We build closed laser welding booths for makers of steel cabinets, sinks and frames, and sell them at fixed prices.
Each booth needs a floor-standing six-axis welding arm, complete with a wobble head and a wire feeder.

1. Volume is 200 a year. Factory cost is to stay under 15,000 euros, without laser, controller and cabinet.
2. Reach is 1,450 mm from the first axis to the wrist centre, with 6 kg on the tool face. The wire feeder comes on top of that.
3. Two work tables stand to the left and right. The arm must swing the 180° between them in 1.5 s.
4. It must return to a taught point within ±0.1 mm.
5. The booth floor has four M16 anchors on a 300 mm square, and two 10 mm dowels 168 mm ahead of its centre, 200 mm apart. The tool face follows ISO 9409-1-40-4-M6.
6. The booth's hoist lifts 200 kg, arm and head together.
7. The cabinet feeds 200 V servo motors, 3.65 kW rated in all. Its cables come to the rear of the foot.
8. Our 2 kW laser's fibre may not be bent tighter than 150 mm radius, and its plug is 33.6 mm across. Fibre, gas, cooling water and wire come from a boom overhead.
9. The spot must wobble over 3 mm across the seam. Filler wire is 0.8 or 1.2 mm, at up to 8 m/min.
10. Spatter soils the head's protective glass. The operator must change it in the booth within two minutes, without exposing the lenses.
11. Protection is IP40, in air of up to 40 °C.
12. The maker is a machine-building job shop. It can't grind gear teeth, and two fitters build each arm with hand tools and a hoist.

# The design

**What 6 kg at 1,450 mm asks of the shoulder**

I split the reach into 170 mm from J1 out to J2, 610 mm of lower arm and 670 mm of forearm: 1,450 mm. The worst case is the arm stretched level. My mass estimates are 16 kg for the lower arm at 0.30 m from J2, 20 kg for the elbow with its feeder at 0.72 m, 7 kg for forearm and wrist at 1.13 m, and 6 kg for the head at 1.53 m. That makes 36 kg m, or 356 N m at J2. The same masses at J3 give about 111 N m.

**An arm on one side, a forearm back in the middle**

A forked shoulder would carry J2 on two bearings, but needs a second bearing seat in line with the first. I carry the arm from one side, on the bearing inside the J2 reducer. The elbow then folds back over the turret, so the forearm runs in J1's own plane. The lower arm's weight and the forearm's lie on opposite sides of the J2 face, 62 mm off that plane, and their tilting moments partly cancel.

Eight M10 screws on a 96 mm circle pass J2's peak of 1,500 N m by friction: 1,500 / 0.048 / 8 = 3.9 kN each, or 26 kN of clamping at a friction of 0.15. A bare 16 mm head over an 11 mm hole would press the aluminium with 245 MPa and sink in. A 20 mm washer brings that to about 120 MPa. The 26 kN is the least that each screw must keep, so class and tightening torque must still be worked out for scatter and settling, and the washer's pressure for the highest preload.

**Six leads through a turning base**

A cable coil round the 312 mm drum would need π × 312 × 340/360 = 926 mm of sliding slack for ±170°. So J1 has a hollow reducer, and the leads rise through a tube of 44.45 mm bore. They are clamped under the base's deck and again on the turret, about 230 mm higher, and twist only in between. That is 170 / 0.23 = 740° a metre, twice what jacketed robot cables usually bear. Ours are loose cores in a braid; unless their maker can prove them for this twist, the free length must grow.

The motor can't stand on that axis. It stands 82.5 mm beside it and drives through 26 and 84 teeth of module 1.5. We can't grind teeth, so this stage belongs on the fast side. Its 0.2 mm of play at the wheel's 63 mm radius is divided by 32.54, and leaves 0.14 mm at the wrist centre when J1 reverses.

**Sharing out 3.65 kW**

At 80% efficiency, and within the reducers' ratings, the joints give:

- J1: 1,000 W, 267 N m rated, 802 peak, 228°/s
- J2: 1,500 W, ratio 101, 578 rated, 1,500 peak, 178°/s
- J3: 750 W, ratio 126, 240 rated, 612 peak, 214°/s
- J4: 200 W, belt 32:48 and ratio 50, 33 rated, 73 peak, 400°/s
- J5: 100 W, ratio 80, 20 rated, 56 peak, 450°/s
- J6: 100 W, ratio 80, 10 rated, 30 peak, 450°/s

The stretched arm has about 48 kg m² about J1. At 802 N m it reaches 4 rad/s in a quarter of a second, so 180° takes just over 1 s.

I take the head's centre 0.25 m from J5 and 0.1 m off J6's axis. Its 6 kg then ask 15 N m of J4 and J5, and 6 N m of J6. The pull of the fibre's conduit adds up to 2.3 N m to J5 and J6. At ratio 50 J6's reducer would be rated for only 7 N m, so it has ratio 80 in the same size. J5 is the tightest: the wrist's own parts add about 1 N m, which makes 18 of its 20 N m.

**A wrist that the fibre can't pass through**

A hollow wrist would hide the fibre, but the tool face stands only 115 mm from the wrist centre and the fibre needs a 150 mm radius. It goes outside, in a conduit of links, through the feeder to a boot on the head. The 7 mm fibre can lie 10.5 mm off the conduit's axis, so the links lock at 160.5 mm.

The conduit must pay out as the wrist turns. A slider on two rods lets it run 185 mm against a spring that lies round the conduit itself, so pull and spring share one axis and don't cock the slider. The spring is 405 mm long when free, and so soft that it pulls with 5 N at rest and 10 N at full travel. The price is wrist range: with this head J4 and J6 keep to ±90°, and less at the ends of J5.

Motors at the elbow with nested shafts would lighten the wrist, but need bevel gears with fine teeth. J5's motor sits in the forearm with a belt, and J6's sits in the wrist on its reducer. A floating 6805 bearing under a wave washer supports J5's far side.

**Iron below, aluminium above, and cheap covers**

Mass below J2 costs no lifting torque, so base and turret are cast iron. Lower arm, elbow, forearm and wrist are A356; iron would weigh 2.7 times as much. The lower arm is 794 mm long, and a die for it would be shared by only 200 castings a year. All six are sand cast, mostly with 1.5° of draft and 6 to 10 mm walls, and milled only at joints and seats.

At its waist the lower arm is a box of about 98 × 70 mm with 7 mm walls and a 36 mm hand hole in its outer face. The full 1,500 N m gives about 30 MPa there in plain bending. Side load, torsion and the hand hole's notch come on top, and fatigue under them all must be worked out before release.

The large covers are ABS, each from a two-part mould without slides; one mould serves both forearm covers. The elbow cover has a bent spout that no simple mould releases, so it is sintered in PA12.

**Beam, wire and a dirty glass**

Two scanners move the spot before a 220 mm lens, 3.8 mm for each degree of the beam. The 1.5 mm each way needs 0.4°, and the 5.5 mm nozzle leaves 1.25 mm a side for the beam's own width. The nozzle's bore keeps its 5.5 mm for 19 mm, so the beam is tightest at the bore's upper end, 39 mm before the focus. A collimated beam of 14 mm needs 14 × 39 / 220 = 2.5 mm there, or just those 1.25 mm a side. One that filled the collimator's 17 mm opening would need 3 mm and touch the nozzle. Focus lies about 20 mm beyond the nozzle's tip, where the wire meets the beam. The nozzle's tube slides 10 mm either way on a graduated stem, with the optics shut.

The protective glass sits in a drawer below the lens, held by two M3 screws. The lens stays in its own seat, and a second glass, 26 mm across and 2 mm thick, is glued into the housing right under it. It moves the focus 0.6 mm further down, well within the nozzle's travel.

**Feeding from the elbow**

A feeder on the floor would have to push 0.8 mm wire through metres of liner. On the elbow the free liner is 915 mm, for about 6 kg × 9.81 × 0.74 m = 44 N m of J2's torque. The motor turns at 150 rpm, and 24:36 teeth on 30 mm rolls give 9.4 m/min. Each roll has two grooves, and is turned over to change the wire size. A 35 N spring on a 51:15 lever presses the wire with about 120 N.

**Building it and getting back in**

Turret, elbow, optics and feeder are built as groups. The turret is lowered on the base and bolted from below; then come lower arm, elbow, forearm and wrist. Harness and belts go in before the covers. Pilots centre every reducer, and diamond pins set the angle. The wrist leads part at couplers behind the elbow and forearm covers, so a wrist can come off without pulling the harness.

**Check against the brief**

- Volume and cost: not costed. Quotes for drives, castings and head must be added up against the 15,000 euros. Sand casting, slide-free moulds, unground teeth and bearings inside bought reducers serve it.
- Reach: met, 1,450 mm. Payload: met by calculation, but narrowly at J5. The conduit's spring pulls with 10 N at full travel, 0.23 m from J5 and from J6's axis. In the worst direction that adds 2.3 N m to either, and with the wrist's own parts makes about 18 N m at J5 and 8 at J6, of their continuous 20 and 10. J5's margin rests on estimates, so the head's mass and centre must be measured. A spring of 60 N would add 14 N m and pass both. The wrist's torque, and whether the spring still draws the conduit back as its pull falls from 10 to 5 N, are to be tested.
- Swing: just over 1 s by calculation, to be tested.
- Return to a point: missed when J1 reverses, with 0.14 mm at the wrist centre against 0.1. The J1 motor's fixed seat must become adjustable, so that the pinion can be set closer. Until then points should be approached from one side, because of the J1 play; that too is to be tested.
- Floor: met, with 18 mm holes on a 300 mm square and two 10 mm dowel holes 168 mm ahead, 200 mm apart. Tool face: met in screws, recess and pin; its outside is 82 mm across, not the standard's 50. Does any of your tools centre on that outside? If so, the flange must be redrawn; this stays open until you answer.
- Mass: met on an estimate of 176 kg.
- Supply: met, 3.65 kW at 200 V, connectors at the rear.
- Fibre: met in its bend. The 7 mm fibre can lie up to (28 − 7) / 2 = 10.5 mm off the axis of the 28 mm conduit, and links that lock at 150 mm would let it bend to 139.5 mm. They lock at 150 + 10.5 = 160.5 mm, and the boot's flare follows. Its plug passes the feeder's 41 and 35 mm holes but not the 28 mm conduit, which we therefore buy split. Nor does it pass the slider's spring, whose bore is 33.6 − 2 × 1.2 = 31.2 mm. The free spring has 18 mm from coil to coil, and is screwed onto the 7 mm fibre before the conduit is closed round it. Conduit length is to be tested: 695 mm plus 185 mm just equals the 880 mm that I estimated for links of 150 mm. These wider links may need more; the collar then moves back along the conduit. Gas and water share the conduit, and the wire has its own liner. Their loops from the boom to the feeder's rear wall aren't in the model yet, and their lengths must be worked out for all poses.
- Wobble: met for a collimated beam of up to 14 mm. A wider one needs a wider nozzle bore, so your laser's beam angle must be checked. Wire: met at 9.4 m/min for 1.2 mm; for 0.8 mm a finer wire tip comes in the box.
- Glass change: the time is to be tested. Met on the lenses: while the drawer is out, the focusing lens's underside would be open through its 22 mm beam hole, but the second glass, glued in above the drawer, covers it.
- IP40: missed. The turret's gap is 0.8 mm. The feeder's front bush has a bore of 28.8 mm, and leaves no more than 0.8 mm on one side. The lower corners of its case are closed to slits of 0.6 mm. The 12 mm cable holes in the elbow's roof and the feeder's floor have split grommets with a bore for each lead, since two leads in a single bore would leave gaps between them. But the feeder's rear bush leaves 4 mm round the conduit and has a 3 mm slit, and beside their tabs the case's gables end up to 3.2 mm below the lid. The rear bush needs a rubber lip that covers its slit, hugs the conduit and lets its collar pass both ways, with a drag that is to be tested; the gables need foam strips under the lid.
- Heat: to be tested at 40 °C, with the motors under their covers.
- Shop: met for the gears, whose teeth stay unground. Assembly by two fitters is to be tested; pins, the 6805 bearing and clinch nuts need a bench press besides hand tools. The shop must press these in before assembly.

Only J1 has a hard stop; the other joints rely on the controller. An overrun of J2 or J3 could crush someone in the booth, so both need buffered hard stops, sized for their peak torque and speed. With the lower arm 130° forward from upright, J3 is only 480 − 610 × cos 50° = 88 mm above the floor and the elbow about touches it. So the controller ends J2 at 120°, where J3 is still 480 − 610 × cos 60° = 175 mm up, and J2's forward stop must act within the 10° between. At 148° back the feeder's case meets the lower arm, so the controller ends J3 at 145°. That leaves J3's rear stop 3° at most; if it needs more, the controller must end J3 sooner. The model below lacks these stops, the J1 motor's adjustable seat, the loops from the boom, the rear bush's lip and the gables' foam strips; all of them must be settled before its release.

design.py (build123d, millimetres) builds the pieces and their assembly, and ends with product, the parts list, where each made piece names the folder of its shop programs. Part 1 of 6:

FILE: design.py
"""Six-axis laser welding robot, 1450 mm reach, 6 kg, with wobble head and wire feeder.

Each link is drawn in a frame of its own: x forward, y to the robot's left, z up.
The controller stands in a cabinet of its own; the cables end at the base's connectors.
"""

import math
from bisect import bisect
from collections import namedtuple
from functools import cache
from itertools import accumulate
from types import SimpleNamespace as Sizes

from build123d import *


# ---------------------------------------------------------------- skeleton
J2_X, J2_Z = 170, 480  # shoulder axis, from the J1 axis and the floor
ARM_LENGTH = 610  # J2 to J3
ELBOW_OFFSET = 25  # J3 to the J4 axis
FOREARM_LENGTH = 670  # J3 to the wrist centre
FLANGE_X = 115  # wrist centre to the tool face
WRIST_BEND = 45
HEAD_TURN = 60  # between the tool face's normal and the head's forward direction
NOZZLE_X, NOZZLE_Z = 452, -54  # the nozzle's tip from the wrist centre, along and across the J6 axis

DRAFT = 1.5  # degrees, on sand castings
MOULD_DRAFT = 1  # degrees, on moulded covers
STOCK = 3  # machining stock on sand castings
LEAD_IN = 0.5  # chamfer at seats and spigots
PILOT = 3  # how deep a reducer's output sits in its link
FIT = 0.03  # what a spigot is smaller than its H7 seat
PRESS, PRESS_IRON = 0.03, 0.02  # what a diamond pin's ground shank is larger than its reamed hole; cast iron bears less
DIAMOND_LAND = 0.2  # width of a diamond pin's lands, as a part of its diameter
BOND = 0.04  # play on the diameter in a glued seat
RUN = 0.1  # play on the diameter between the parts of a bought unit
PITCH = {3: 0.5, 4: 0.7, 5: 0.8, 6: 1, 8: 1.25, 10: 1.5, 12: 1.75, 16: 2}
CORE_HOLE = {3: 2.5, 4: 3.3, 5: 4.2, 6: 5, 8: 6.8, 10: 8.5, 12: 10.2, 16: 14}
CLEAR = {3: 3.4, 4: 4.5, 5: 5.5, 6: 6.6, 8: 9, 10: 11}
SINK = {3: 6.5, 4: 8, 5: 10, 6: 11, 8: 15, 10: 18}  # counterbores for ISO 4762
CAP_HEAD = {3: (5.5, 2.5), 4: (7, 3), 5: (8.5, 4), 6: (10, 5), 8: (13, 6), 10: (16, 8)}  # ISO 4762: across, key
BUTTON_HEAD = {3: (5.7, 1.65, 2), 4: (7.6, 2.2, 2.5), 5: (9.5, 2.75, 3)}  # ISO 7380: across, high, key
WASHER = {3: (3.2, 7, 0.5), 4: (4.3, 9, 0.8), 5: (5.3, 10, 1), 8: (8.4, 16, 1.6), 10: (10.5, 20, 2)}  # ISO 7089: bore, outside, thickness
CLINCH = Sizes(hole=4.2, shank=0.9, d=6.3, high=1.5)  # self-clinching nuts and standoffs, M3
O_RING, O_GROOVE, O_DEPTH, O_GAP = 2.5, 3.4, 1.9, 0.1  # cord, groove width, depth to the far face, gap over the land
# Each axis has a zero hole on either side of its joint. A gauge pin (J1, J3, J5) or a bridge with two pins (J4, J6) enters both only at zero
ZERO = Sizes(d=3, depth=5, j1=(150.5, 4), j2=(128, 6), j3=(75.5, 5), j4=(61, 60), j5=(38.5, 22), j6=(76, 41.2))

# ---------------------------------------------------------------- bought drives
# Servo motors: the flange's face is z = 0 and the shaft points to +z. torque in N m, rpm at most.
Servo = namedtuple("Servo", "watts torque rpm side corner flange pilot pilot_h circle screw shaft shaft_l key body brake encoder encoder_d plug grams")
SERVO_130 = Servo(1500, 7.16, 3000, 130, 165, 12, 110, 5, 145, 8, 22, 55, 6, 105, 42, 56, 96, 23, 8600)
SERVO_100 = Servo(1000, 3.18, 4000, 100, 135, 10, 95, 3, 115, 8, 19, 55, 6, 92, 30, 30, 70, 16, 4700)
SERVO_80 = Servo(750, 2.39, 4500, 80, 104, 8, 70, 3, 90, 6, 19, 35, 6, 85, 35, 28, 66, 16, 3100)
SERVO_60 = Servo(200, 0.64, 5000, 60, 80, 7, 50, 3, 70, 5, 14, 30, 0, 58, 30, 22, 54, 0, 1300)
SERVO_40 = Servo(100, 0.32, 6000, 40, 53, 5, 30, 2.5, 46, 4, 8, 18, 0, 52, 26, 18, 38, 0, 650)
ENCODER_PLUG = 12  # smaller than every power plug, so that neither fits the other's socket
FLAT_PLUG = Sizes(long=8, wide=(13, 10), deep=4, high=4, key=2, tight=0.04)  # power and encoder plugs of the 40 and 60 mm motors; their sockets lie flush

# Reducers: the output's face is z = 0; nose, front, back, length, input_to and motor (its face) are measured back from it.
# torque is the rated one and peak that for starting and stopping; the two O-rings (seal) lie inside the bolt circles.
Bolts = namedtuple("Bolts", "circle count m")
Reducer = namedtuple("Reducer", "ratio torque peak out_d nose_d flange_d nose front back length case out dowel input_d hollow input_to motor seal grams")
J1_GEAR = Reducer(32.54, 490, 1225, 160, 182, 222, 5, 30, 52, 70, Bolts(204, 8, 8), Bolts(124, 8, 10), 8, 76, 54, 82, 0, (95, 165), 14600)
J2_GEAR = Reducer(101, 600, 1500, 126, 150, 183, 5, 26, 48, 70, Bolts(167, 12, 8), Bolts(96, 8, 10), 8, 35, 0, 90, 96, (60, 130), 8900)
J3_GEAR = Reducer(126, 245, 612, 94, 110, 133, 5, 20, 40, 62, Bolts(122, 12, 5), Bolts(68, 8, 8), 6, 30, 0, 75, 79, (42, 95), 3800)
J4_GEAR = Reducer(50, 33, 73, 62, 70, 90, 5, 14, 24, 42, Bolts(81, 8, 4), Bolts(50, 8, 4), 4, 30, 21, 58, 0, None, 1000)
J5_GEAR = Reducer(80, 29, 56, 42, 63, 79, 4, 13, 19, 19, Bolts(71, 6, 4), Bolts(27, 6, 5), 3, 8, 0, 29, 0, None, 480)
J6_GEAR = Reducer(80, 10, 30, 52, 58, 73, 4, 11, 17, 28, Bolts(65, 6, 3), Bolts(44, 8, 3), 3, 16, 0, 25, 28, None, 460)
EFFICIENCY, OVERLOAD = 0.8, 3
# Grease goes in at the middle of the output, runs through the gear, and leaves by a port in its rear wall.
GREASE_PORT, GREASE_WAY = {J2_GEAR: (12, 54), J3_GEAR: (0, -42)}, 6

# J1 spur stage, and the HTD 3M belts of J4 and J5
J1_MODULE, J1_PINION, J1_WHEEL = 1.5, 26, 84
J1_CENTRES = J1_MODULE * (J1_PINION + J1_WHEEL) / 2
BELT = Sizes(pitch=3, line=0.38, groove=2, deep=1.2, back=1.2)
J4_BELT = Sizes(length=240, width=9, small=32, large=48)
J5_BELT = Sizes(length=486, width=6, small=32, large=32)


def pitch_d(teeth):
    return teeth * BELT.pitch / math.pi


def centres(belt):
    """Distance between the pulleys of a belt."""
    small, large = pitch_d(belt.small), pitch_d(belt.large)
    free = belt.length - math.pi * (small + large) / 2
    return round((free + math.sqrt(free**2 - 2 * (large - small) ** 2)) / 4, 1)


# ---------------------------------------------------------------- ways to draw
HERE = [(0, 0)]


def ring(circle, count, start=0.0, about=(0, 0)):
    """Points evenly spaced on a circle."""
    turns = [math.radians(start + 360 * k / count) for k in range(count)]
    return [(about[0] + circle / 2 * math.cos(t), about[1] + circle / 2 * math.sin(t)) for t in turns]


def bolt_ring(bolts):
    return ring(bolts.circle, bolts.count, 180 / bolts.count)


def grid(xs, ys):
    return [(x, y) for x in xs for y in ys]


def frame(x0, x1, y0, y1, r=0):
    """A rectangle as corners (x, y, radius)."""
    return [(x0, y0, r), (x1, y0, r), (x1, y1, r), (x0, y1, r)]


def side(way, at, about=(0, 0)):
    """The face that looks along way ("+X" to "-Z") at that coordinate; about is its origin in the other two.
    Its own x is the piece's x (on an X face: y), and its y follows from its normal."""
    k = "XYZ".index(way[1])
    origin, normal = list(about), [0, 0, 0]
    origin.insert(k, at)
    normal[k] = int(way[0] + "1")
    return Plane(origin, (0, 1, 0) if k == 0 else (1, 0, 0), normal)


def right(y, about=(0, 0)):
    """A face on the robot's right side; its own x and y are the piece's x and z."""
    return side("-Y", y, about)


def facing(plane):
    """The same plane, looking the other way."""
    return Plane(plane.origin, plane.x_dir, -plane.z_dir)


def spots(plane, points=HERE, lift=0):
    """A place at each point of a face, lifted off it."""
    return [plane.location * Pos(x, y, lift) for x, y in points]


def centred(a, b, r=0):
    return frame(-a, a, -b, b, r)


def on(plane, points):
    """Points given in the piece's two coordinates across a face, in that face's own."""
    k = max(range(3), key=lambda i: abs(tuple(plane.z_dir)[i]))
    spots = [plane.to_local_coords(Vector(*p[:k], tuple(plane.origin)[k], *p[k:2])) for p in points]
    return [(s.X, s.Y, *p[2:]) for s, p in zip(spots, points)]


def outline(corners):
    """A face from corners (x, y) or (x, y, radius)."""
    face = Face(Wire.make_polygon([c[:2] for c in corners]))
    for x, y, r in (c for c in corners if len(c) > 2 and c[2]):
        face = face.fillet_2d(r, [min(face.vertices(), key=lambda v: math.hypot(v.X - x, v.Y - y))])
    return face if face.normal_at().Z > 0 else -face


def prism(corners, plane, height, taper=0):
    face = plane * outline(corners)
    return Solid.extrude_taper(face, plane.z_dir * height, taper) if taper else Solid.extrude(face, plane.z_dir * height)


def spun(profile, plane=Plane.XY):
    """A solid of revolution about the plane's normal, from corners (r, z) or (r, z, radius)."""
    return plane.location * Solid.revolve(Plane.XZ * outline(profile), 360, Axis.Z)


def post(plane, d, low, high, draft=0.0):
    """A round boss along the plane's normal: d across at high, and wider toward low by the draft."""
    wider = abs(high - low) * math.tan(math.radians(draft))
    return spun([(0, low), (d / 2 + wider, low), (d / 2, high), (0, high)], plane)


def steps(*rounds, bore=0, edge=LEAD_IN):
    """Profile of a turned piece from its diameters (d, from, to), with the outer corners chamfered.
    bore: one diameter, or diameters given like the outer ones."""
    inner = bore if isinstance(bore, list) else [(bore, rounds[0][1], rounds[-1][2])]
    sharp = [(d / 2, z) for d, *ends in rounds for z in ends] + [(d / 2, z) for d, *ends in inner for z in ends][::-1]
    profile = []
    for a, b, c in zip(sharp[-1:] + sharp, sharp, sharp[1:] + sharp[:1]):
        convex = (b[0] - a[0]) * (c[1] - b[1]) > (b[1] - a[1]) * (c[0] - b[0])
        size = min(edge, math.dist(a, b) / 2.5, math.dist(b, c) / 2.5)
        toward = lambda p: tuple(u + (v - u) * size / math.dist(b, p) for u, v in zip(b, p))
        profile += [toward(a), toward(c)] if convex and b[0] and size else [b]
    return profile


def turn(profile):
    """Revolves a profile about z, in the part that is being built."""
    revolve(Plane.XZ * outline(profile), Axis.Z)


def roof(plane, width, length, depth, low=0.0):
    """A block behind the plane whose face leans back from its own x axis by the draft, to both sides."""
    lean = width / 2 * math.tan(math.radians(DRAFT))
    across = Plane(plane.origin + plane.x_dir * (low or -length / 2), plane.y_dir, plane.x_dir)
    return prism([(-width / 2, -lean), (0, 0), (width / 2, -lean), (width / 2, -depth), (-width / 2, -depth)], across, length)


# A machined feature. Its plane is the finished face and looks out of the metal; stock is what stands above it.
Cut = namedtuple("Cut", "kind name plane at d depth stock core island edge pitch", defaults=(0, 0, 0, 0, 0))


def drilled(name, plane, at, d, depth, stock=0):
    return Cut("drill", name, plane, at, d, depth, stock)


def tapped(name, plane, at, m, depth, pitch=0):
    return Cut("tap", name, plane, at, m, depth, core=m - pitch if pitch else CORE_HOLE[m], pitch=pitch or PITCH[m])


def reamed(name, plane, at, d, depth):
    return Cut("ream", name, plane, at, d, depth, edge=0.3)


def sunk(name, plane, at, d, depth, stock=0):
    """A counterbore or spot face."""
    return Cut("sink", name, plane, at, d, depth, stock)


def bored(name, plane, d, depth, core=0, stock=0, edge=LEAD_IN, at=((0, 0),)):
    """A round seat; core is the diameter that is open already."""
    return Cut("bore", name, plane, at, d, depth, stock, core, 0, edge)


def faced(name, plane, d, stock, core=0, island=0, at=((0, 0),)):
    """A round face, or a ring round an island."""
    return Cut("bore", name, plane, at, d, 0, stock, core, island)


def back_faced(name, plane, d, stock, through):
    """A round face that looks away from the spindle, cut by a disc that enters through the bore at its middle."""
    return Cut("back", name, plane, HERE, d, stock, core=through)


def pocket(name, plane, corners, depth, stock=0, tool=0):
    return Cut("pocket", name, plane, corners, tool, depth, stock)


def hole_depth(cut):
    """Depth of the drill's full diameter."""
    return cut.depth + {"tap": 2 * cut.pitch, "ream": 1.5}.get(cut.kind, 0)


def cutters(cut):
    if cut.kind == "pocket":
        return [prism(cut.at, cut.plane.offset(-cut.depth), cut.depth + cut.stock)]
    r, inner = cut.d / 2, cut.island / 2
    mouth = [(r + cut.edge, 0), (r, -cut.edge)] if cut.edge else [(r, cut.stock)]
    if cut.kind in ("bore", "sink", "back"):
        profile = [(inner, mouth[0][1]), *mouth, (r, -cut.depth), (inner, -cut.depth)]
    else:
        small, deep = {"tap": cut.core / 2, "ream": r - 0.1, "drill": r}[cut.kind], hole_depth(cut)
        wall = [(r, -cut.depth)] + [(small, -cut.depth), (small, -deep)] * (small < r)
        profile = [(0, mouth[0][1]), *mouth, *wall, (0, -deep - 0.6 * small)]
    tool = spun(profile)
    return [cut.plane.location * Pos(x, y) * tool for x, y in cut.at]


def machine(*cuts):
    """Takes machined features off the part that is being built."""
    for cut in cuts:
        remove(*cutters(cut))


def remove(*solids):
    add(list(solids), mode=Mode.SUBTRACT, clean=False)


def join(*solids):
    for solid in solids:
        add(solid, clean=False)


def keep(solid):
    add(solid, mode=Mode.INTERSECT, clean=False)


# A moulded cover is what its skin holds of the stuff on the cavity's side, less the screw holes.
Form = namedtuple("Form", "skin zone stuff holes")
COVER_CORNER, BOSS_ROOT = 1.6, 1  # radii inside a cover: between two walls, and round a slim boss


def cover_form(skin, zone, room, seats, m, boss, clamp, high, well=0, clear=0):
    """Hollows a cover's zone by its room, and gives it a boss and a drafted well at each screw."""
    well, corner = (well or CAP_HEAD[m][0] + 1) / 2, COVER_CORNER * bool(well)
    r = (clear or CLEAR[m]) / 2
    hole = [(0, 0), (r, 0), (r + 0.05, clamp), (well, clamp, corner), (well + high * math.tan(math.radians(MOULD_DRAFT)), high), (0, high)]
    return Form(skin, zone, (zone - room).fuse(*[post(seat, boss, high - 1, 0, MOULD_DRAFT) for seat in seats]), [spun(hole, seat) for seat in seats])


def blended(form, radius, kind):
    """Rounds the inside corners where a cover's curved wall meets faces of that kind, clear of its rim."""
    stuff, rim = form.stuff.solid(), form.zone.solid().shell()
    wall, others = (stuff.faces().filter_by(k).edges() for k in (GeomType.BSPLINE, kind))
    return form._replace(stuff=stuff.fillet(radius, [e for e in others if e in wall and rim.distance_to(e @ 0.5) > 3]))


def cover(form):
    with BuildPart() as part:
        add(form.skin)
        keep(form.stuff)
        remove(*form.holes)
    return part.part


def section(x, y0, y1, z0, z1, n, slope):
    """The outline across X at x. n: 2 an ellipse, 3 full, 6 nearly square, (above, below, below toward y1).
    Both halves lean in from z = 0 by the draft."""
    y, half, edges = (y0 + y1) / 2, (y1 - y0) / 2, []
    for high, first, second in ((z1, n[0], n[0]), (z0, n[2], n[1])):
        lean = min(slope * abs(high), 0.6 * half)
        turns = [(k * math.pi / 400, 2 / (first if k < 200 else second)) for k in range(401)]
        rise = [abs(math.sin(t)) ** power if 0 < k < 400 else 0 for k, (t, power) in enumerate(turns)]
        fine = [Vector(x, y + (half - lean * r) * math.copysign(abs(math.cos(t)) ** power, math.cos(t)), high * r) for (t, power), r in zip(turns, rise)]
        run = [0, *accumulate((b - a).length for a, b in zip(fine, fine[1:]))]
        spots = [(bisect(run, s := run[-1] * k / 12) - 1, s) for k in range(1, 12)]
        points = [fine[0], *(fine[i] + (fine[i + 1] - fine[i]) * ((s - run[i]) / (run[i + 1] - run[i])) for i, s in spots), fine[-1]]
        ways = [Vector(0, -lean, way * high).normalized() * (run[-1] / 12) for way in (1, -1)]
        edges.append(Edge.make_spline(points, ways, parameters=list(range(13)), scale=False))
    return Wire(edges)


def even(rows, count):
    """Rows at even steps, on curves that pass through the given ones and never overshoot them."""
    gaps = [math.hypot(b[0] - a[0], max(abs(v - u) for u, v in zip(a[1:5], b[1:5]))) for a, b in zip(rows, rows[1:])]
    rates = [[(v - u) / h for u, v in zip(a, b)] for a, b, h in zip(rows, rows[1:], gaps)]
    slopes = [rates[0], *([2 * p * q / (p + q) if p * q > 0 else 0 for p, q in zip(a, b)] for a, b in zip(rates, rates[1:])), rates[-1]]
    out = []
    for i in range(count):
        s, k = i * sum(gaps) / (count - 1), 0
        while k < len(gaps) - 1 and s > gaps[k]:
            s, k = s - gaps[k], k + 1
        t, h = s / gaps[k], gaps[k]
        ends = zip(rows[k], rows[k + 1], slopes[k], slopes[k + 1])
        out.append([(1 + 2 * t) * (1 - t) ** 2 * a + t * (1 - t) ** 2 * h * p + t * t * (3 - 2 * t) * b + t * t * (t - 1) * h * q for a, b, p, q in ends])
    return out


def body(rows, plane, wall=0.0, count=22, draft=DRAFT):
    """A smooth solid along the plane's x through rows (x, y0, y1, z0, z1, one to three n); with wall, the room inside it."""
    rows = [(*r, r[-1], r[-1])[:8] for r in rows]
    near = lambda rows, k: (rows[max(k - 1, 0)], rows[min(k + 1, len(rows) - 1)])
    steep = lambda k, i, rows: math.hypot(1, (near(rows, k)[1][i] - near(rows, k)[0][i]) / (near(rows, k)[1][0] - near(rows, k)[0][0]))
    rows = even([(r[0], *(r[i] + wall * steep(k, i, rows) * (1 if i % 2 else -1) for i in range(1, 5)), *r[5:]) for k, r in enumerate(rows)], count)
    slopes = [math.tan(math.radians(draft)) * min(max(steep(k, 1, rows), steep(k, 2, rows)), 4) for k in range(count)]
    return Solid.make_loft([plane * section(*r[:5], r[5:], s) for r, s in zip(rows, slopes)])


# ---------------------------------------------------------------- base
BASE = Sizes(foot=360, foot_t=22, foot_edge=1.5, ear=30, waist=164, ear_width=84, anchors=300, anchor_d=18, dowels=100, dowel_d=10,
             drum=312, top=197.2, wall=10, deck=64, deck_top=85, hub=176, drains=ring(240, 6, 30), drain_d=7,
             box=262, box_half=106, box_high=178, box_low=146, box_r=22)
J1_OUT = BASE.deck_top - PILOT
TUBE = Sizes(d=50, bore=44.45, collar=53, collar_h=4, top=226)  # cable tube in the J1 axis, bedded in retaining compound
# The harness is clamped under the base's deck and again on the turret, so that it twists only between the two, and a bush guards each end of the tube.
# Each lead: its diameter, its angle round the J1 axis, and its place in the base's clamp
HARNESS = Sizes(leads=((8, 0, 6.5), (6, 300, -26.5), (9, 60, 25), (6, 120, 15.5), (11, 180, -5), (9, 240, -17)), circle=26, bush=40, t=12, spacer=32, spacer_d=10,
                x=-70, bar=(7, 41), bar_screws=grid((0,), (-35, 35)), squeeze=0.6, grip=44, ears=grid((-21,), (-27, 27)), slit=3.3, screw=29.5, lug=(35, 8))
HARNESS_Z = BASE.deck - HARNESS.spacer - HARNESS.t
HARNESS_SEAT = side("-Z", BASE.deck, (HARNESS.x, 0))
PANEL = Sizes(half=102, low=26, high=136, t=4.76, corner=14, window=(85, 41), screws=(88, 48))  # connector plate
PANEL_FACE = side("-X", -BASE.box, (0, (PANEL.low + PANEL.high) / 2))
PANEL_HALF = (PANEL.high - PANEL.low) / 2
PANEL_SCREWS = grid((-PANEL.screws[0], 0, PANEL.screws[0]), (-PANEL.screws[1], PANEL.screws[1]))
J1_STOP = Sizes(r=129, lug=[(118, 10, 5), (132, 10), (153, 21)], top=194)  # half of the lug at its foot: it thickens into the drum's wall
STOP_PIN = Sizes(m=16, stud=20, thread=23, key=10, d=26, high=30)
J1_DRAIN, J1_FILL = (-26, 26), (-20, 42)  # grease ports; a hose leads the drain out to the connector plate


def output_cuts(name, gear, face, floor, washers=False):
    """Where a link is bolted to a reducer's output: pilot, dowel, bolt holes through the floor, and their spot faces."""
    seat, behind = face.offset(-PILOT), facing(face.offset(-PILOT - floor))
    return [bored(f"{name} output pilot", face, gear.out_d, PILOT),
            reamed(f"{name} dowel hole", seat, [(gear.out.circle / 2, 0)], gear.dowel, gear.dowel),
            drilled(f"{name} bolt holes", seat, bolt_ring(gear.out), CLEAR[gear.out.m], floor + STOCK + 1),
            sunk(f"{name} bolt seats", behind, bolt_ring(gear.out), WASHER[gear.out.m][1] + 2 if washers else SINK[gear.out.m], 0, STOCK)]


BASE_DRAINS = drilled("clamping holes", side("+Z", BASE.deck_top), BASE.drains, BASE.drain_d, 22)  # plugged after milling
BASE_CUTS = [
    pocket("underside", side("-Z", 0), frame(-BASE.box - 10, BASE.foot / 2 + 3, -BASE.foot / 2 - 3, BASE.foot / 2 + 3), 0, STOCK + 1, 80),
    drilled("anchor holes", side("-Z", 0), ring(BASE.anchors * 2**0.5, 4, 45), BASE.anchor_d, BASE.foot_t + 1),
    reamed("floor dowel holes", side("-Z", 0), [(BASE.foot / 2 - 12, y) for y in (-BASE.dowels, BASE.dowels)], BASE.dowel_d, 12),
    faced("rim", side("+Z", BASE.top), BASE.drum + 8, STOCK + 1, BASE.drum - 2 * BASE.wall - 8),
    faced("deck", side("+Z", BASE.deck_top), BASE.hub + 14, STOCK + 1),
    reamed("J1 zero hole", side("+Z", BASE.top), [(0, ZERO.j1[0])], ZERO.j1[1], 8),
    sunk("anchor seats", side("+Z", BASE.foot_t - 2), ring(BASE.anchors * 2**0.5, 4, 45), 34, 0, 3),
    *output_cuts("J1", J1_GEAR, side("+Z", BASE.deck_top), J1_OUT - BASE.deck),
    bored("cable tube seat", side("+Z", J1_OUT), TUBE.d, J1_OUT - BASE.deck + 3),
    sunk("drain seat", side("-Z", BASE.deck, J1_DRAIN), HERE, 18, 0, STOCK),
    tapped("drain thread", side("-Z", BASE.deck, J1_DRAIN), HERE, 10, J1_OUT - BASE.deck + 2, 1),
    sunk("harness clamp seats", HARNESS_SEAT, HARNESS.bar_screws, HARNESS.spacer_d + 2, 0, STOCK),
    tapped("harness clamp threads", HARNESS_SEAT, HARNESS.bar_screws, 5, 11),
    pocket("connector face", PANEL_FACE, frame(-PANEL.half - 12, PANEL.half + 12, -PANEL_HALF - 20, PANEL_HALF + 4, 10), 0, 7),
    pocket("connector window", PANEL_FACE, centred(*PANEL.window, 10), 16),
    tapped("connector plate threads", PANEL_FACE, PANEL_SCREWS, 5, 19),
]


def base_box(wall, low):
    """The connector box behind the drum."""
    back, half = -BASE.box + wall - 6 * (not wall), BASE.box_half - wall
    block = prism(frame(back, -90, -half, half, BASE.box_r - wall), side("+Z", low), BASE.top - low, DRAFT)
    slope = outline([(back - 9, low - 1), (-80, low - 1), (-80, BASE.box_high + 10 - wall), (-150, BASE.box_high - wall, 200), (back - 9, BASE.box_low - wall)])
    block &= Solid.extrude(Plane.XZ.offset(-2 * half) * slope, (0, -4 * half, 0))
    crest = [e for e in block.edges() if e.bounding_box().min.Z > BASE.box_low - wall - 9 and e.center().X < -115]
    return block.solid().fillet(BASE.box_r - wall - 6, crest)


@cache
def base_skin():
    h, ear = BASE.foot / 2, BASE.foot / 2 - BASE.ear_width
    flank = [(-h, -h, BASE.ear), (-ear, -h, 20), (20 - ear, -BASE.waist, 20), (ear - 20, -BASE.waist, 20), (ear, -h, 20), (h, -h, BASE.ear)]
    with BuildPart() as part:
        add(prism(flank + [(x, -y, r) for x, y, r in flank[::-1]], side("+Z", -STOCK), BASE.foot_t + STOCK, DRAFT))
        fillet(part.faces().sort_by(Axis.Z)[-1].edges(), BASE.foot_edge)
        add(post(Plane.XY, BASE.drum, BASE.foot_t - 2, BASE.top + STOCK, DRAFT))
        fillet([e for e in part.edges(Select.LAST).filter_by(GeomType.CIRCLE) if abs(e.center().Z - BASE.foot_t) < 0.1 and e.radius > 100], 2.5)
        join(base_box(0, -STOCK))
        inner, deck = BASE.drum / 2 - BASE.wall, BASE.deck_top - 6
        well = spun([(0, BASE.deck_top + STOCK), (BASE.hub / 2, BASE.deck_top + STOCK), (BASE.hub / 2 + 9, deck), (inner - 3, deck, 8), (inner, BASE.top + 9), (0, BASE.top + 9)])
        lug = prism([(x, -y, *r) for x, y, *r in J1_STOP.lug] + J1_STOP.lug[::-1], side("+Z", deck - 2), J1_STOP.top - deck + 2, DRAFT)
        remove(well - Rot(0, 0, 180) * lug)
    return part.part


@cache
def base_core():
    inner = BASE.drum / 2 - BASE.wall
    with BuildPart() as part:
        turn([(0, -30), (inner + 4, -30), (inner + 2, BASE.deck + 3, 8), (BASE.hub / 2, BASE.deck + 3), (BASE.hub / 2 - 6, BASE.deck - 2), (0, BASE.deck - 2)])
        join(base_box(BASE.wall, -30) - post(Plane.XY, BASE.drum + 2, BASE.deck - 4, BASE.top + 9))
    return part.part


def make_base():
    with BuildPart() as part:
        add(base_skin())
        remove(base_core())
        machine(BASE_DRAINS, *BASE_CUTS)
    return part.part


# ---------------------------------------------------------------- turret
# Rows: z, then x from and to, y from and to, and how full the left half, the right half and its front quarter are.
TURRET_ROWS = [(196, -146, 100, -120, 116, 2.4, 2.4, 2), (250, -152, 128, -118, 116, 2.7, 2.8, 2), (292, -151, 160, -116, 116, 3, 3, 2),
               (328, -146, 196, -114, 118, 3.1, 3.1, 2.2), (360, -128, 236, -116, 120, 3.2, 3.2, 2.7), (395, -96, 266, -122, 118, 3.3, 3.5),
               (425, -70, 280, -130, 112, 3.4, 3.9), (455, -46, 287, -134, 106, 3.5, 4.3), (500, -8, 288, -134, 98, 3.6, 4.5),
               (540, 32, 274, -134, 88, 3.6, 4.5), (570, 72, 250, -134, 74, 3.6, 4.5), (589, 108, 222, -134, 58, 3.6, 4.5), (600, 152, 186, -134, 36, 3.6, 4.5)]
TURRET_PLANE = Plane((0, 0, 0), (0, 0, 1), (0, 1, 0))
TURRET = Sizes(wall=7, under=BASE.top + 0.8, floor=213, rim=207, skirt=310, skirt_top=296, skirt_neck=204, flank=-112,
               collar=209, collar_y=-78, collar_rise=0.27, collar_lean=0.2, motor_well=176,
               ring=226, chamber=146, chamber_top=185, pinion_well=50, pinion_floor=160,
               split_x=-92, split_z=289, split_slope=58, hatch=(-140, 36, 70), cover_wall=3.5, gap=2.5, gasket=3.5,
               cover_screws=grid((-86, 86), (332, 432)), cover_post=15, cover_clamp=4, cover_sink=6, cover_tip=84,
               outlet=(-116, 256), outlet_d=34, outlet_boss=60, outlet_screws=grid((-10, 10), (-22, 22)), gland=(52, 336), gland_y=123, gland_m=32, gland_boss=46,
               lug_z=215, lug_top=228, lug_w=24, lug_hole=(148, 220), gauge_z=597, grease_y=19, grease_z=597)
J1_SEAT, J1_MOTOR_Z = J1_OUT + J1_GEAR.back, 218
# The right flank runs on as a web, whose arched edge sweeps from the lifting eye down into the skirt. Its face leans out of the flank from the hinge line.
WEB = Sizes(outline=[(0, 228), (58, 310, 220), (184, 366), (184, 410), (90, 410), (-45, 300), (-45, 228)], hinge=(-30, 270), slope=36, lean=3, blend=20, deep=45)
J2_OUT, J2_MOTOR_Y = -62, 34
J2_SEAT = J2_OUT + J2_GEAR.back
SHAFT_SEAL = {35: (50, 8), 30: (42, 7), TUBE.d: (65, 8)}  # DIN 3760: outside and width, by the shaft
SHOULDER = (J2_X, J2_Z)
COLLAR_PLANE = Plane((J2_X, TURRET.collar_y, J2_Z), z_dir=(TURRET.collar_lean, -1, TURRET.collar_rise))
LIFTING_EYES = [ring(246, 1, -73, SHOULDER)[0], (130, 340)]
J1_MOTOR_SEAT = side("+Z", J1_MOTOR_Z, (-J1_CENTRES, 0))
J1_FILL_SEAT = side("+Z", J1_MOTOR_Z, J1_FILL)
J2_MOTOR_SEAT = side("+Y", J2_MOTOR_Y, SHOULDER)
J2_CASE_SEAT = side("-Y", J2_SEAT, SHOULDER)
TURRET_OUTLET = side("-Y", TURRET.flank - 2, TURRET.outlet)
LIFTING_SEATS = [right(TURRET.flank - 2, LIFTING_EYES[0]), side("+Y", 3 - TURRET.flank, LIFTING_EYES[1])]
TURRET_GLAND = side("+Y", TURRET.gland_y, TURRET.gland)
J2_OUTLET = side("+Z", TURRET.grease_z, (J2_X + GREASE_PORT[J2_GEAR][0], TURRET.grease_y))
GAUGE_SEAT = side("-Y", -36, (J2_X, TURRET.gauge_z))
TURRET_COVER_SEATS = [side("-X", round(TURRET.split_x + (z - TURRET.split_z) / math.tan(math.radians(TURRET.split_slope)) + TURRET.cover_sink), (y, z)) for y, z in TURRET.cover_screws]
TURRET_BOSS = 18  # how far each boss reaches behind its cover seat
SKIRT_LUGS = [(-70, 131), (70, 131), (141, 12)]  # x, and y of their faces: for the transport frame


def case_cuts(name, gear, seat, core=0):
    """The seat of a reducer's case: pilot bore and bolt threads."""
    return [bored(f"{name} case pilot", seat, gear.nose_d, gear.length - gear.back + O_GAP, core),
            tapped(f"{name} case threads", seat, bolt_ring(gear.case), gear.case.m, 2 * gear.case.m + 4)]


def motor_cuts(name, servo, seat, start=45, depth=0):
    """The seat of a servo motor: pilot and four threads."""
    return [bored(f"{name} motor pilot", seat, servo.pilot, servo.pilot_h + O_GAP),
            tapped(f"{name} motor threads", seat, ring(servo.circle, 4, start), servo.screw, depth or 2 * servo.screw + 2)]


def seal_cuts(name, shaft, face, through):
    return [bored(f"{name} seal seat", face, *SHAFT_SEAL[shaft]), bored(f"{name} shaft passage", face, shaft + 4, through, edge=0)]


def grease_port(name, gear, seat, depth):
    """From the floor of a reducer's seat, inside its O-ring, into the outlet's drilling."""
    return drilled(f"{name} grease port", seat.offset(gear.back - gear.length - O_GAP), [GREASE_PORT[gear]], GREASE_WAY, depth)


def grease_outlet(name, seat, depth):
    return [sunk(f"{name} grease outlet seat", seat, HERE, 18, 0, STOCK + 1), tapped(f"{name} grease outlet thread", seat, HERE, 10, 10, 1),
            drilled(f"{name} grease outlet", seat, HERE, 9, depth)]


J2_OUTLET_CUTS = grease_outlet("J2", J2_OUTLET, TURRET.grease_z - J2_Z - GREASE_PORT[J2_GEAR][1] + GREASE_WAY)
FRONT_LUG_THREAD = tapped("front lug thread", right(-SKIRT_LUGS[2][1], TURRET.lug_hole), HERE, 5, 10)
TURRET_CUTS = [
    faced("J1 case seat", side("-Z", J1_SEAT), TURRET.ring + 16, 2 * STOCK + 1, J1_GEAR.nose_d - 12),
    faced("skirt underside", side("-Z", TURRET.under), TURRET.skirt + 10, TURRET.under - J1_SEAT + 1, island=TURRET.ring),
    *case_cuts("J1", J1_GEAR, side("-Z", J1_SEAT), TURRET.chamber - 12),
    bored("gear chamber", side("-Z", J1_OUT + J1_GEAR.length), TURRET.chamber, TURRET.chamber_top - J1_OUT - J1_GEAR.length, edge=0),
    *seal_cuts("cable tube", TUBE.d, side("-Z", TURRET.chamber_top), J1_MOTOR_Z + STOCK + 1 - TURRET.chamber_top),
    tapped("J1 stop thread", side("-Z", TURRET.under), [(J1_STOP.r, 0)], STOP_PIN.m, STOP_PIN.thread),
    reamed("J1 zero hole", side("-Z", TURRET.under, (0, ZERO.j1[0])), HERE, ZERO.j1[1], 14),
    pocket("J1 motor seat", J1_MOTOR_SEAT, frame(-53, 53, -54, 54, 10), 0, STOCK + 2),
    *motor_cuts("J1", SERVO_100, J1_MOTOR_SEAT, depth=13),
    bored("pinion well", J1_MOTOR_SEAT, TURRET.pinion_well, J1_MOTOR_Z - TURRET.pinion_floor, edge=0),
    sunk("grease plug seat", J1_FILL_SEAT, HERE, 18, 0, STOCK + 2),
    tapped("grease plug thread", J1_FILL_SEAT, HERE, 10, 12, 1),
    drilled("grease way", J1_FILL_SEAT, HERE, 9, J1_MOTOR_Z - TURRET.chamber_top + 1),
    sunk("harness clamp seats", side("+Z", J1_MOTOR_Z), HARNESS.ears, 18, 0, STOCK + 2),
    tapped("harness clamp threads", side("+Z", J1_MOTOR_Z), HARNESS.ears, 5, 13),
    faced("J2 case seat", J2_CASE_SEAT, J2_GEAR.flange_d + 7, STOCK + 1, J2_GEAR.nose_d - 12),
    *case_cuts("J2", J2_GEAR, J2_CASE_SEAT),
    grease_port("J2", J2_GEAR, J2_CASE_SEAT, TURRET.grease_y - J2_OUT - J2_GEAR.length),
    faced("outlet face", TURRET_OUTLET, TURRET.outlet_boss + 8, STOCK + 1),
    bored("outlet", TURRET_OUTLET, TURRET.outlet_d, 50),
    tapped("outlet threads", TURRET_OUTLET, TURRET.outlet_screws, 4, 10),
    *[sunk("lifting eye seat", seat, HERE, 28, 0, STOCK + 1) for seat in LIFTING_SEATS],
    *[tapped("lifting eye thread", seat, HERE, 12, 20) for seat in LIFTING_SEATS],
    *[tapped("transport thread", side(way + "Y", int(way + "1") * y, (x, TURRET.lug_z)), HERE, 10, 15) for x, y in SKIRT_LUGS[:2] for way in "-+"],
    sunk("zero gauge seat", GAUGE_SEAT, HERE, 17, 0, 26),
    tapped("zero gauge thread", GAUGE_SEAT, HERE, 8, 12),
    faced("J2 motor seat", J2_MOTOR_SEAT, TURRET.motor_well - 6, STOCK + 1),
    *motor_cuts("J2", SERVO_130, J2_MOTOR_SEAT, 0),
    *seal_cuts("J2", J2_GEAR.input_d, J2_MOTOR_SEAT.offset(-SERVO_130.pilot_h - O_GAP), 22),
    faced("gland seat", TURRET_GLAND, TURRET.gland_boss + 4, STOCK + 1),
    tapped("gland thread", TURRET_GLAND, HERE, TURRET.gland_m, 22, 1.5),
    *[sunk("cover seat", seat, HERE, TURRET.cover_post + 2, 0, 12) for seat in TURRET_COVER_SEATS],
    *[tapped("cover thread", seat, HERE, 5, 12) for seat in TURRET_COVER_SEATS],
]


def leaning(face, pull, reach, away):
    """A face drawn out to both sides along the pull; it moves along away by the draft as it goes."""
    pull, away = Vector(pull) * reach, Vector(away).normalized() * reach * math.tan(math.radians(DRAFT))
    return Solid.extrude(face, pull + away).fuse(Solid.extrude(face, away - pull))


def behind_split(gap=0.0, fall=MOULD_DRAFT):
    """All that lies on the motor cover's side of the turret's seam, whose lower run falls to the rear by that angle."""
    slope = math.radians(TURRET.split_slope)
    x, z = TURRET.split_x - gap * math.tan(slope / 2), TURRET.split_z + gap
    corners = [(-250, z - (x + 250) * math.tan(math.radians(fall))), (x, z, 30), (x + 450 * math.cos(slope), z + 450 * math.sin(slope)), (-250, z + 450 * math.sin(slope))]
    return leaning(Plane.XZ * outline(corners), (0, 1, 0), 200, (0.6, 0, -1.1))


@cache
def turret_shape(wall=0.0):
    """The turret's neck, with the flat on its right side; with wall, the room inside."""
    rows = [r for r in TURRET_ROWS if r[0] < 580 or not wall]
    return body(rows, TURRET_PLANE, wall, 24) - Pos(120, TURRET.flank + wall) * Rot(0, 0, -0.7) * Solid.make_box(700, 100, 700, Plane((-400, -100, 100)))


def turret_web():
    across = Vector(math.sin(math.radians(WEB.slope)), 0, -math.cos(math.radians(WEB.slope)))
    face = Plane((WEB.hinge[0], TURRET.flank, WEB.hinge[1]), z_dir=Vector(0, -1, 0) - across * math.tan(math.radians(WEB.lean)))
    root = side("+Y", TURRET.flank - 5)
    return prism(on(root, WEB.outline), root, WEB.deep, -WEB.blend) - post(face, 900, 0, 50)


@cache
def turret_skin():
    t = TURRET
    with BuildPart() as part:
        add(turret_shape())
        join(turret_web())
        remove(behind_split(), post(COLLAR_PLANE, 330, 0, 120))
        skirt = spun([(0, t.under - 9), (t.skirt / 2, t.under - 9), (t.skirt / 2, t.rim), (t.skirt / 2 - 9, t.rim + 4), (t.skirt / 2 - 23, t.rim + 54, 110),
                      (t.skirt_neck / 2, t.skirt_top - 6), (0, t.skirt_top - 6)])
        join(skirt & roof(side("-Z", t.under - STOCK - 4), 330, 330, 150))
        join(post(Plane.XY, t.ring + 2 * STOCK, J1_SEAT - 9, t.under) & roof(side("-Z", J1_SEAT - 2 * STOCK), 250, 250, 90))
        join(*[prism(frame(x - t.lug_w / 2, x + t.lug_w / 2, t.under + 2, t.lug_top, 4), Plane((0, 0, 0), (1, 0, 0), (0, -1, 0)), y, 1) for x, y in SKIRT_LUGS])
        join(*[prism(frame(-x - t.lug_w / 2, t.lug_w / 2 - x, t.under + 2, t.lug_top, 4), Plane((0, 0, 0), (-1, 0, 0), (0, 1, 0)), y, 1) for x, y in SKIRT_LUGS])
        join(post(right(0, t.outlet), t.outlet_boss, 40, STOCK + 2 - t.flank, DRAFT))
        join(*[post(seat, 24, t.flank + 18, STOCK, 2.5) for seat in LIFTING_SEATS])
        join(post(side("+Y", 0, (J2_X, t.gauge_z)), 18, -39, -1, 0))
        join(post(TURRET_GLAND, t.gland_boss, -30, STOCK, 4))
        collar, well = t.collar / 2, t.motor_well / 2
        remove(spun([(0, 1), (J2_GEAR.nose_d / 2 - 4, 1), (J2_GEAR.nose_d / 2 - 3, STOCK - J2_SEAT), (collar - 1, STOCK - J2_SEAT, 4), (collar + 2, 130), (0, 130)], right(0, SHOULDER)))
        remove(spun([(0, STOCK), (well, STOCK, 3), (well + 3, 110), (0, 110)], J2_MOTOR_SEAT))
    return part.part


@cache
def turret_prints():
    """The hatch over the J1 motor, and the gear chamber."""
    t, (back, front, half) = TURRET, TURRET.hatch
    hatch = prism([(back, 0), (back + 2, -half, 22), (front - 2, -half, 22), (front, 0), (front - 2, half, 22), (back + 2, half, 22)], side("+Z", t.split_z - 20), 300)
    chamber = spun([(0, J1_SEAT - 60), (J1_GEAR.nose_d / 2 - STOCK, J1_SEAT - 40), (J1_GEAR.nose_d / 2 - STOCK, J1_OUT + J1_GEAR.length - STOCK, 3),
                    (t.chamber / 2 - STOCK, J1_OUT + J1_GEAR.length - STOCK), (t.chamber / 2 - STOCK, t.chamber_top - STOCK, 3), (0, t.chamber_top - STOCK)])
    return [hatch & roof(side("+Z", 560), 200, 400, 400), chamber]


@cache
def turret_cores():
    t = TURRET
    with BuildPart() as part:
        add(turret_shape(t.wall))
        remove(behind_split(-t.wall - 2), post(COLLAR_PLANE, 350, -t.wall - 1, 120))
        remove(post(Plane.XY, 500, 100, t.floor), prism(frame(-J1_CENTRES - 60, 40, -56, 56, 12), side("+Z", t.floor - 5), J1_MOTOR_Z + STOCK + 5 - t.floor))
        remove(prism([(0, 650), (0, J2_Z + 15), (J2_X, J2_Z + 15), (J2_X + 55, J2_Z - 40), (J2_X + 55, 300), (330, 300), (330, 650)], Plane.XZ.offset(-200), 400))
        collar, well = t.collar / 2 + t.wall, t.motor_well / 2 + t.wall + 2
        remove(spun([(0, -200), (collar + 3, -200), (collar, J2_SEAT + 10, 8), (well, J2_SEAT + 28, 8), (well + 2, 200), (0, 200)], side("+Y", 0, SHOULDER)))
        remove(*[post(seat, 20, -TURRET_BOSS, 14) for seat in TURRET_COVER_SEATS], *[post(seat, 30, -32, 16) for seat in LIFTING_SEATS])
        join(turret_prints()[0])
    return [part.part, turret_prints()[1]]


def make_turret():
    with BuildPart() as part:
        add(turret_skin())
        remove(*turret_cores())
        machine(*TURRET_CUTS, *J2_OUTLET_CUTS, FRONT_LUG_THREAD)
    return part.part


GAUGE = Sizes(d=14, length=28, thread=8, stub=10)
GAUGE_PROFILE = steps((GAUGE.thread, -GAUGE.stub, -2), (GAUGE.thread - 1.8, -2, 0), (GAUGE.d, 0, GAUGE.length))
GAUGE_HOLE = drilled("tommy hole", side("+X", GAUGE.d / 2, (0, GAUGE.length / 2)), HERE, 4, GAUGE.d + 1)


def make_zero_pin():
    """The datum for J2's zero: a gauge sleeve slides on it, and its nose enters the lower arm's zero hole."""
    with BuildPart() as part:
        turn(GAUGE_PROFILE)
        machine(GAUGE_HOLE)
    return part.part


@cache
def turret_cover_shape(wall=0.0):
    """The turret's neck, with a facet beside the arm's hub, so that the cover's rim lies on the casting all round."""
    t, n = TURRET, COLLAR_PLANE.z_dir
    seam = [Vector(t.split_x + (z - t.split_z) / math.tan(math.radians(t.split_slope)), t.collar_y, z) for z in (J2_Z, J2_Z + 100)]
    low, high = (p - Vector(0, (p - COLLAR_PLANE.origin).dot(n) / n.Y, 0) for p in seam)
    facet = Plane(low, z_dir=(high - low).cross(Vector(-1, math.tan(math.radians(2 * MOULD_DRAFT)), 0)))
    return turret_shape(wall) - post(facet, 500, -1 - wall, 90)


def turret_cover_form():
    t = TURRET
    form = cover_form(turret_cover_shape(), behind_split(t.gap), turret_cover_shape(t.cover_wall), TURRET_COVER_SEATS, 5, t.cover_post, t.cover_clamp, 80)
    form = blended(blended(form, COVER_CORNER, GeomType.PLANE), BOSS_ROOT, GeomType.CONE)
    # The rim's top ends in a land, where it would run out to a feather
    return form._replace(stuff=form.stuff - post(side("+X", t.cover_tip, (0, J2_Z)), 600, 0, 100))


def turret_gasket():
    """A foam strip on the cover's rim; the posts set its squeeze."""
    t = TURRET
    with BuildPart() as part:
        add(turret_cover_shape())
        keep(behind_split(t.gap - t.gasket))
        remove(behind_split(t.gap), turret_cover_shape(t.cover_wall))
    return part.part


def make_turret_cover():
    return cover(turret_cover_form())


# ---------------------------------------------------------------- lower arm
# Rows: z from J2, then the inner and the outer face from the middle plane, the half width twice, and fullness.
ARM_ROWS = [(-108, 30, 124, -70, 70, 4), (-87, 40, 140, -88, 88, 4), (-45, 66, 170, -104, 104, 4), (0, 92, 193, -110, 110, 4), (45, 112, 211, -102, 102, 4),
            (90, 122, 224, -85, 85, 4), (160, 130, 231, -66, 66, 4), (260, 128, 223, -58, 58, 4), (355, 117, 206, -54, 54, 4), (450, 100, 183, -55, 55, 4),
            (520, 80, 163, -66, 66, 4), (565, 56, 145, -82, 82, 4), (610, 30, 122, -89, 89, 4), (655, 10, 96, -82, 82, 4), (698, 0, 70, -56, 56, 4)]
ARM_PLANE = Plane((0, 0, 0), (0, 0, 1), (1, 0, 0))
ARM = Sizes(hub=204, top_hub=164, window=174, top_window=138, floor=18, top_floor=14, wall=7,
            flank=[(92, 76), (160, 60), (260, 53), (355, 49), (450, 50), (520, 60)], leave=28, top_leave=30,
            cover_half=[98, 80, 62.5, 55, 50.5, 51.5, 62, 77], cover_from=66, cover_to=556, cover_deep=19, cover_wall=3, gap=1.5, cover_post=20, cover_boss=17, cover_well=15, cover_clamp=4, cover_hole=5.8,
            screws=[(34, 148, 208), (32, 497, 148)], hatches=(245, 395), hatch=(36, 84),
            clamps=[(220, 128), (245, 127), (270, 125), (370, 112), (395, 108), (420, 104)], pads=[(160, 213), (490, 158)], pad=26, mark=(500, 530, 72))
J3_OUT = -45
ARM_J2_FACE, ARM_J3_FACE = side("+Y", J2_OUT + PILOT), side("+Y", J3_OUT + PILOT, (0, ARM_LENGTH))
ARM_COVER_SEATS = [right(-y, (way * x, z)) for x, z, y in ARM.screws for way in (-1, 1)]
ARM_FLOORS = [right(J2_OUT - ARM.floor), right(J3_OUT - ARM.top_floor, (0, ARM_LENGTH))]
ARM_CLAMP_HOLES = [drilled("clamping holes", side("+Y", -y, (0, z)), HERE, 7, 16) for z, y in ARM.clamps]  # plugged after milling
ARM_PADS = [sunk("tooling pad", right(-y, (0, z)), HERE, ARM.pad + 2, 0, STOCK + 1) for z, y in ARM.pads]  # under the cover
ARM_ZERO_SEAT = side("+Y", -ZERO.j2[0], (0, TURRET.gauge_z - J2_Z))
ARM_CUTS = [
    faced("J2 hub face", ARM_J2_FACE, ARM.hub + 10, 2 * STOCK + 1),
    faced("J3 hub face", ARM_J3_FACE, ARM.top_hub + 10, 2 * STOCK + 1),
    *output_cuts("J2", J2_GEAR, ARM_J2_FACE, ARM.floor, washers=True),
    *output_cuts("J3", J3_GEAR, ARM_J3_FACE, ARM.top_floor, washers=True),
    sunk("J2 zero seat", ARM_ZERO_SEAT, HERE, 10, 0, STOCK + 2),
    reamed("J2 zero hole", ARM_ZERO_SEAT, HERE, ZERO.j2[1], 9),
    reamed("J3 zero hole", ARM_J3_FACE, on(ARM_J3_FACE, [(0, ARM_LENGTH + ZERO.j3[0])]), ZERO.j3[1], 40),
    *[sunk("grease plug seat", floor, HERE, 18, 0, STOCK) for floor in ARM_FLOORS],
    *[tapped("grease plug thread", face.offset(-PILOT), HERE, 10, floor + STOCK + 1, 1) for face, floor in ((ARM_J2_FACE, ARM.floor), (ARM_J3_FACE, ARM.top_floor))],
    *[sunk("cover seat", seat, HERE, ARM.cover_post + 2, 0, 10) for seat in ARM_COVER_SEATS],
    *[tapped("cover thread", seat, HERE, 5, 12) for seat in ARM_COVER_SEATS],
]


@cache
def arm_shape():
    """The arm's body: two hubs and a waist from the side, crowned and bowed from the front."""
    low, high = ring(ARM.hub, 1, ARM.leave)[0], ring(ARM.top_hub, 1, -ARM.top_leave, (0, ARM_LENGTH))[0]
    ways = [(-math.sin(math.radians(a)), math.cos(math.radians(a))) for a in (ARM.leave, -ARM.top_leave)]
    with BuildPart() as part:
        with BuildSketch(Plane.XZ):
            with BuildLine():
                Spline(low, *[(x, z) for z, x in ARM.flank], high, tangents=ways)
                mirror(about=Plane.YZ)
                ThreePointArc(low, (0, -ARM.hub / 2), (-low[0], low[1]))
                ThreePointArc(high, (0, ARM_LENGTH + ARM.top_hub / 2), (-high[0], high[1]))
            make_face()
        extrude(amount=300, dir=(0, -1, 0))
        keep(body(ARM_ROWS, ARM_PLANE, count=26))
    return part.part


def arm_layer(gap=0.0):
    """All that lies outside the seam along the arm's flanks, from hub to hub."""
    line = [Vector(0, ARM.cover_deep - gap - r[2], r[0]) for r in ARM_ROWS[3:-2]]
    far = [Vector(0, -300, p.Z) for p in (line[-1], line[0])]
    face = Face(Wire([Edge.make_spline(line), *Wire.make_polygon([line[-1], *far, line[0]], close=False).edges()]))
    return leaning(face, (1, 0, 0), 140, (0, 1, 0))


def arm_crown(gap=0.0):
    """The part of that layer that is the arm's cover."""
    ends = [(-150, ARM.cover_from + gap - 4), (0, ARM.cover_from + gap), (150, ARM.cover_from + gap - 4), (150, ARM.cover_to - gap + 4), (0, ARM.cover_to - gap), (-150, ARM.cover_to - gap + 4)]
    return arm_layer(gap) & prism(ends, Plane.XZ, 290)

def arm_windows():
    """The two round windows, each with its core print."""
    return [spun([(0, 1.5), (d / 2, 1.5, 6), (d / 2, high), (0, high + 20)], floor) for d, high, floor in zip((ARM.window, ARM.top_window), (165, 125), ARM_FLOORS)]


def arm_prints():
    """The windows, and two hand holes under the cover."""
    wide, long = ARM.hatch
    holes = [prism(frame(-wide / 2, wide / 2, z - long / 2, z + long / 2, wide / 2 - 1), right(-140), 115) for z in ARM.hatches]
    return arm_windows() + [hole & roof(Plane((0, -240, 0), (0, 0, 1), (0, -1, 0)), 100, 1200, 200) for hole in holes]


def arm_foot(z, pad, top):
    return spun([(0, pad - 12), (ARM.pad / 2, pad - 12), (ARM.pad / 2, top - 1), (0, top)], right(0, (0, z)))


@cache
def arm_skin():
    with BuildPart() as part:
        add(arm_shape())
        for d, face, middle, slope in ((ARM.hub, ARM_J2_FACE, -142, -0.45), (ARM.top_hub, ARM_J3_FACE, -86, 0.45)):
            join(post(face, d - 1, -200, 9) - post(Plane((0, middle, face.origin.Z), z_dir=(0, -1, slope)), 400, 0, 300))
            remove(post(face, 300, -1, 90) - roof(Plane(face.offset(STOCK + 1.5).origin, (0, 0, 1), (0, 1, 0)), 320, 320, 40))
        low, high, y = ARM.mark
        join(leaning(Plane.YZ * outline([(-120, low), (-y, low, 4), (-y, high), (-120, high)]), (1, 0, 0), 36, (0, -1, 1)))  # lug under the elbow
        remove(arm_crown())
        join(*[arm_foot(z, y, y + STOCK) for z, y in ARM.pads])
    return part.part


@cache
def arm_core():
    rows = [(z, inner, outer - ARM.cover_deep, x0 + 5, x1 - 5, 3.4) for z, inner, outer, x0, x1, _ in ARM_ROWS[5:11]]
    rows = [(30, 122, 190, -62, 62, 3), (90, *rows[0][1:3], -68, 68, 3.2), *rows[1:], (575, 62, 124, -52, 52, 3)]
    with BuildPart() as part:
        add(body(rows, ARM_PLANE, ARM.wall, 16))
        remove(*[post(seat, ARM.cover_post + 3, -ARM.cover_boss, 20) for seat in ARM_COVER_SEATS])
        join(*arm_prints())
    return part.part


def make_lower_arm():
    with BuildPart() as part:
        add(arm_skin())
        remove(arm_core())
        machine(*ARM_CLAMP_HOLES, *ARM_PADS, *ARM_CUTS)
    return part.part


def arm_cover_form():
    rows = [(*r[:3], -half, half, r[5]) for r, half in zip(ARM_ROWS[4:], ARM.cover_half)]
    windows = [post(floor, d, 40, high, MOULD_DRAFT) for d, floor, high in zip((ARM.window, ARM.top_window), ARM_FLOORS, (146, 96))]
    rims = [post(floor, d + 5, 160, 40, MOULD_DRAFT) for d, floor in zip((ARM.window - 1, ARM.top_window + 1), ARM_FLOORS)]
    room = body(rows, ARM_PLANE, ARM.cover_wall, 16) - rims
    form = cover_form(body(rows, ARM_PLANE, count=16), arm_crown(ARM.gap) - windows, room, ARM_COVER_SEATS, 5, ARM.cover_post, ARM.cover_clamp, 30, ARM.cover_well, ARM.cover_hole)
    return blended(form, COVER_CORNER, GeomType.CONE)


def make_arm_cover():
    return cover(arm_cover_form())


# ---------------------------------------------------------------- elbow housing
# Rows: x from J3, then z from and to, y to both sides, and fullness.
ELBOW_ROWS = [(-83, -12, 12, -40, 40, 3), (-79, -27, 27, -50, 50, 3.5), (-66, -51, 51, -58, 58, 4), (-42, -72, 72, -62, 62, 4.5), (0, -84, 84, -62, 62, 5), (35, -83, 85, -62, 62, 5),
              (95, -68, 85, -62, 62, 5), (167, -50, 85, -62, 62, 4.5), (237, -39, 85, -62, 62, 3.6), (285, -36, 85, -61, 61, 2.5), (318, -35, 85, -60, 60, 2)]
ELBOW = Sizes(wall=6, nose=310, gap=1.5, pad=66, room=(84, 274), motor_well=134,
              right_pad=[(110, -18, 6), (126, -36, 6), (295, -27, 10), (295, 72, 10), (122, 72, 10), (110, 40, 20)], right_window=frame(134, 274, -10, 54, 12),
              right_screws=[(138, 62), (216, 62), (284, 62), (138, -25), (216, -22), (284, -18), (121, -9)], lid=4,
              left_pad=frame(82, 300, -33, 83, 14), left_window=frame(102, 274, -9, 59, 8), left_screws=grid((96.5, 285.5), (-18.5, 68.5)), hood=33, hood_wall=3,
              feet=(88, 238), foot_z=86, foot_d=56, foot_holes=16, feeder_hole=163, breather=(192, -52), plug=(138, -62), inlet=(260, 20), spout=(26, 38, 31.5, 18), grip=6, clip=11)
J3_SEAT, J3_MOTOR_Y = J3_OUT + J3_GEAR.back, 34
J4_OUT = ELBOW.nose + 1 + PILOT
J3_CASE_SEAT, J3_MOTOR_SEAT = right(J3_SEAT), side("+Y", J3_MOTOR_Y)
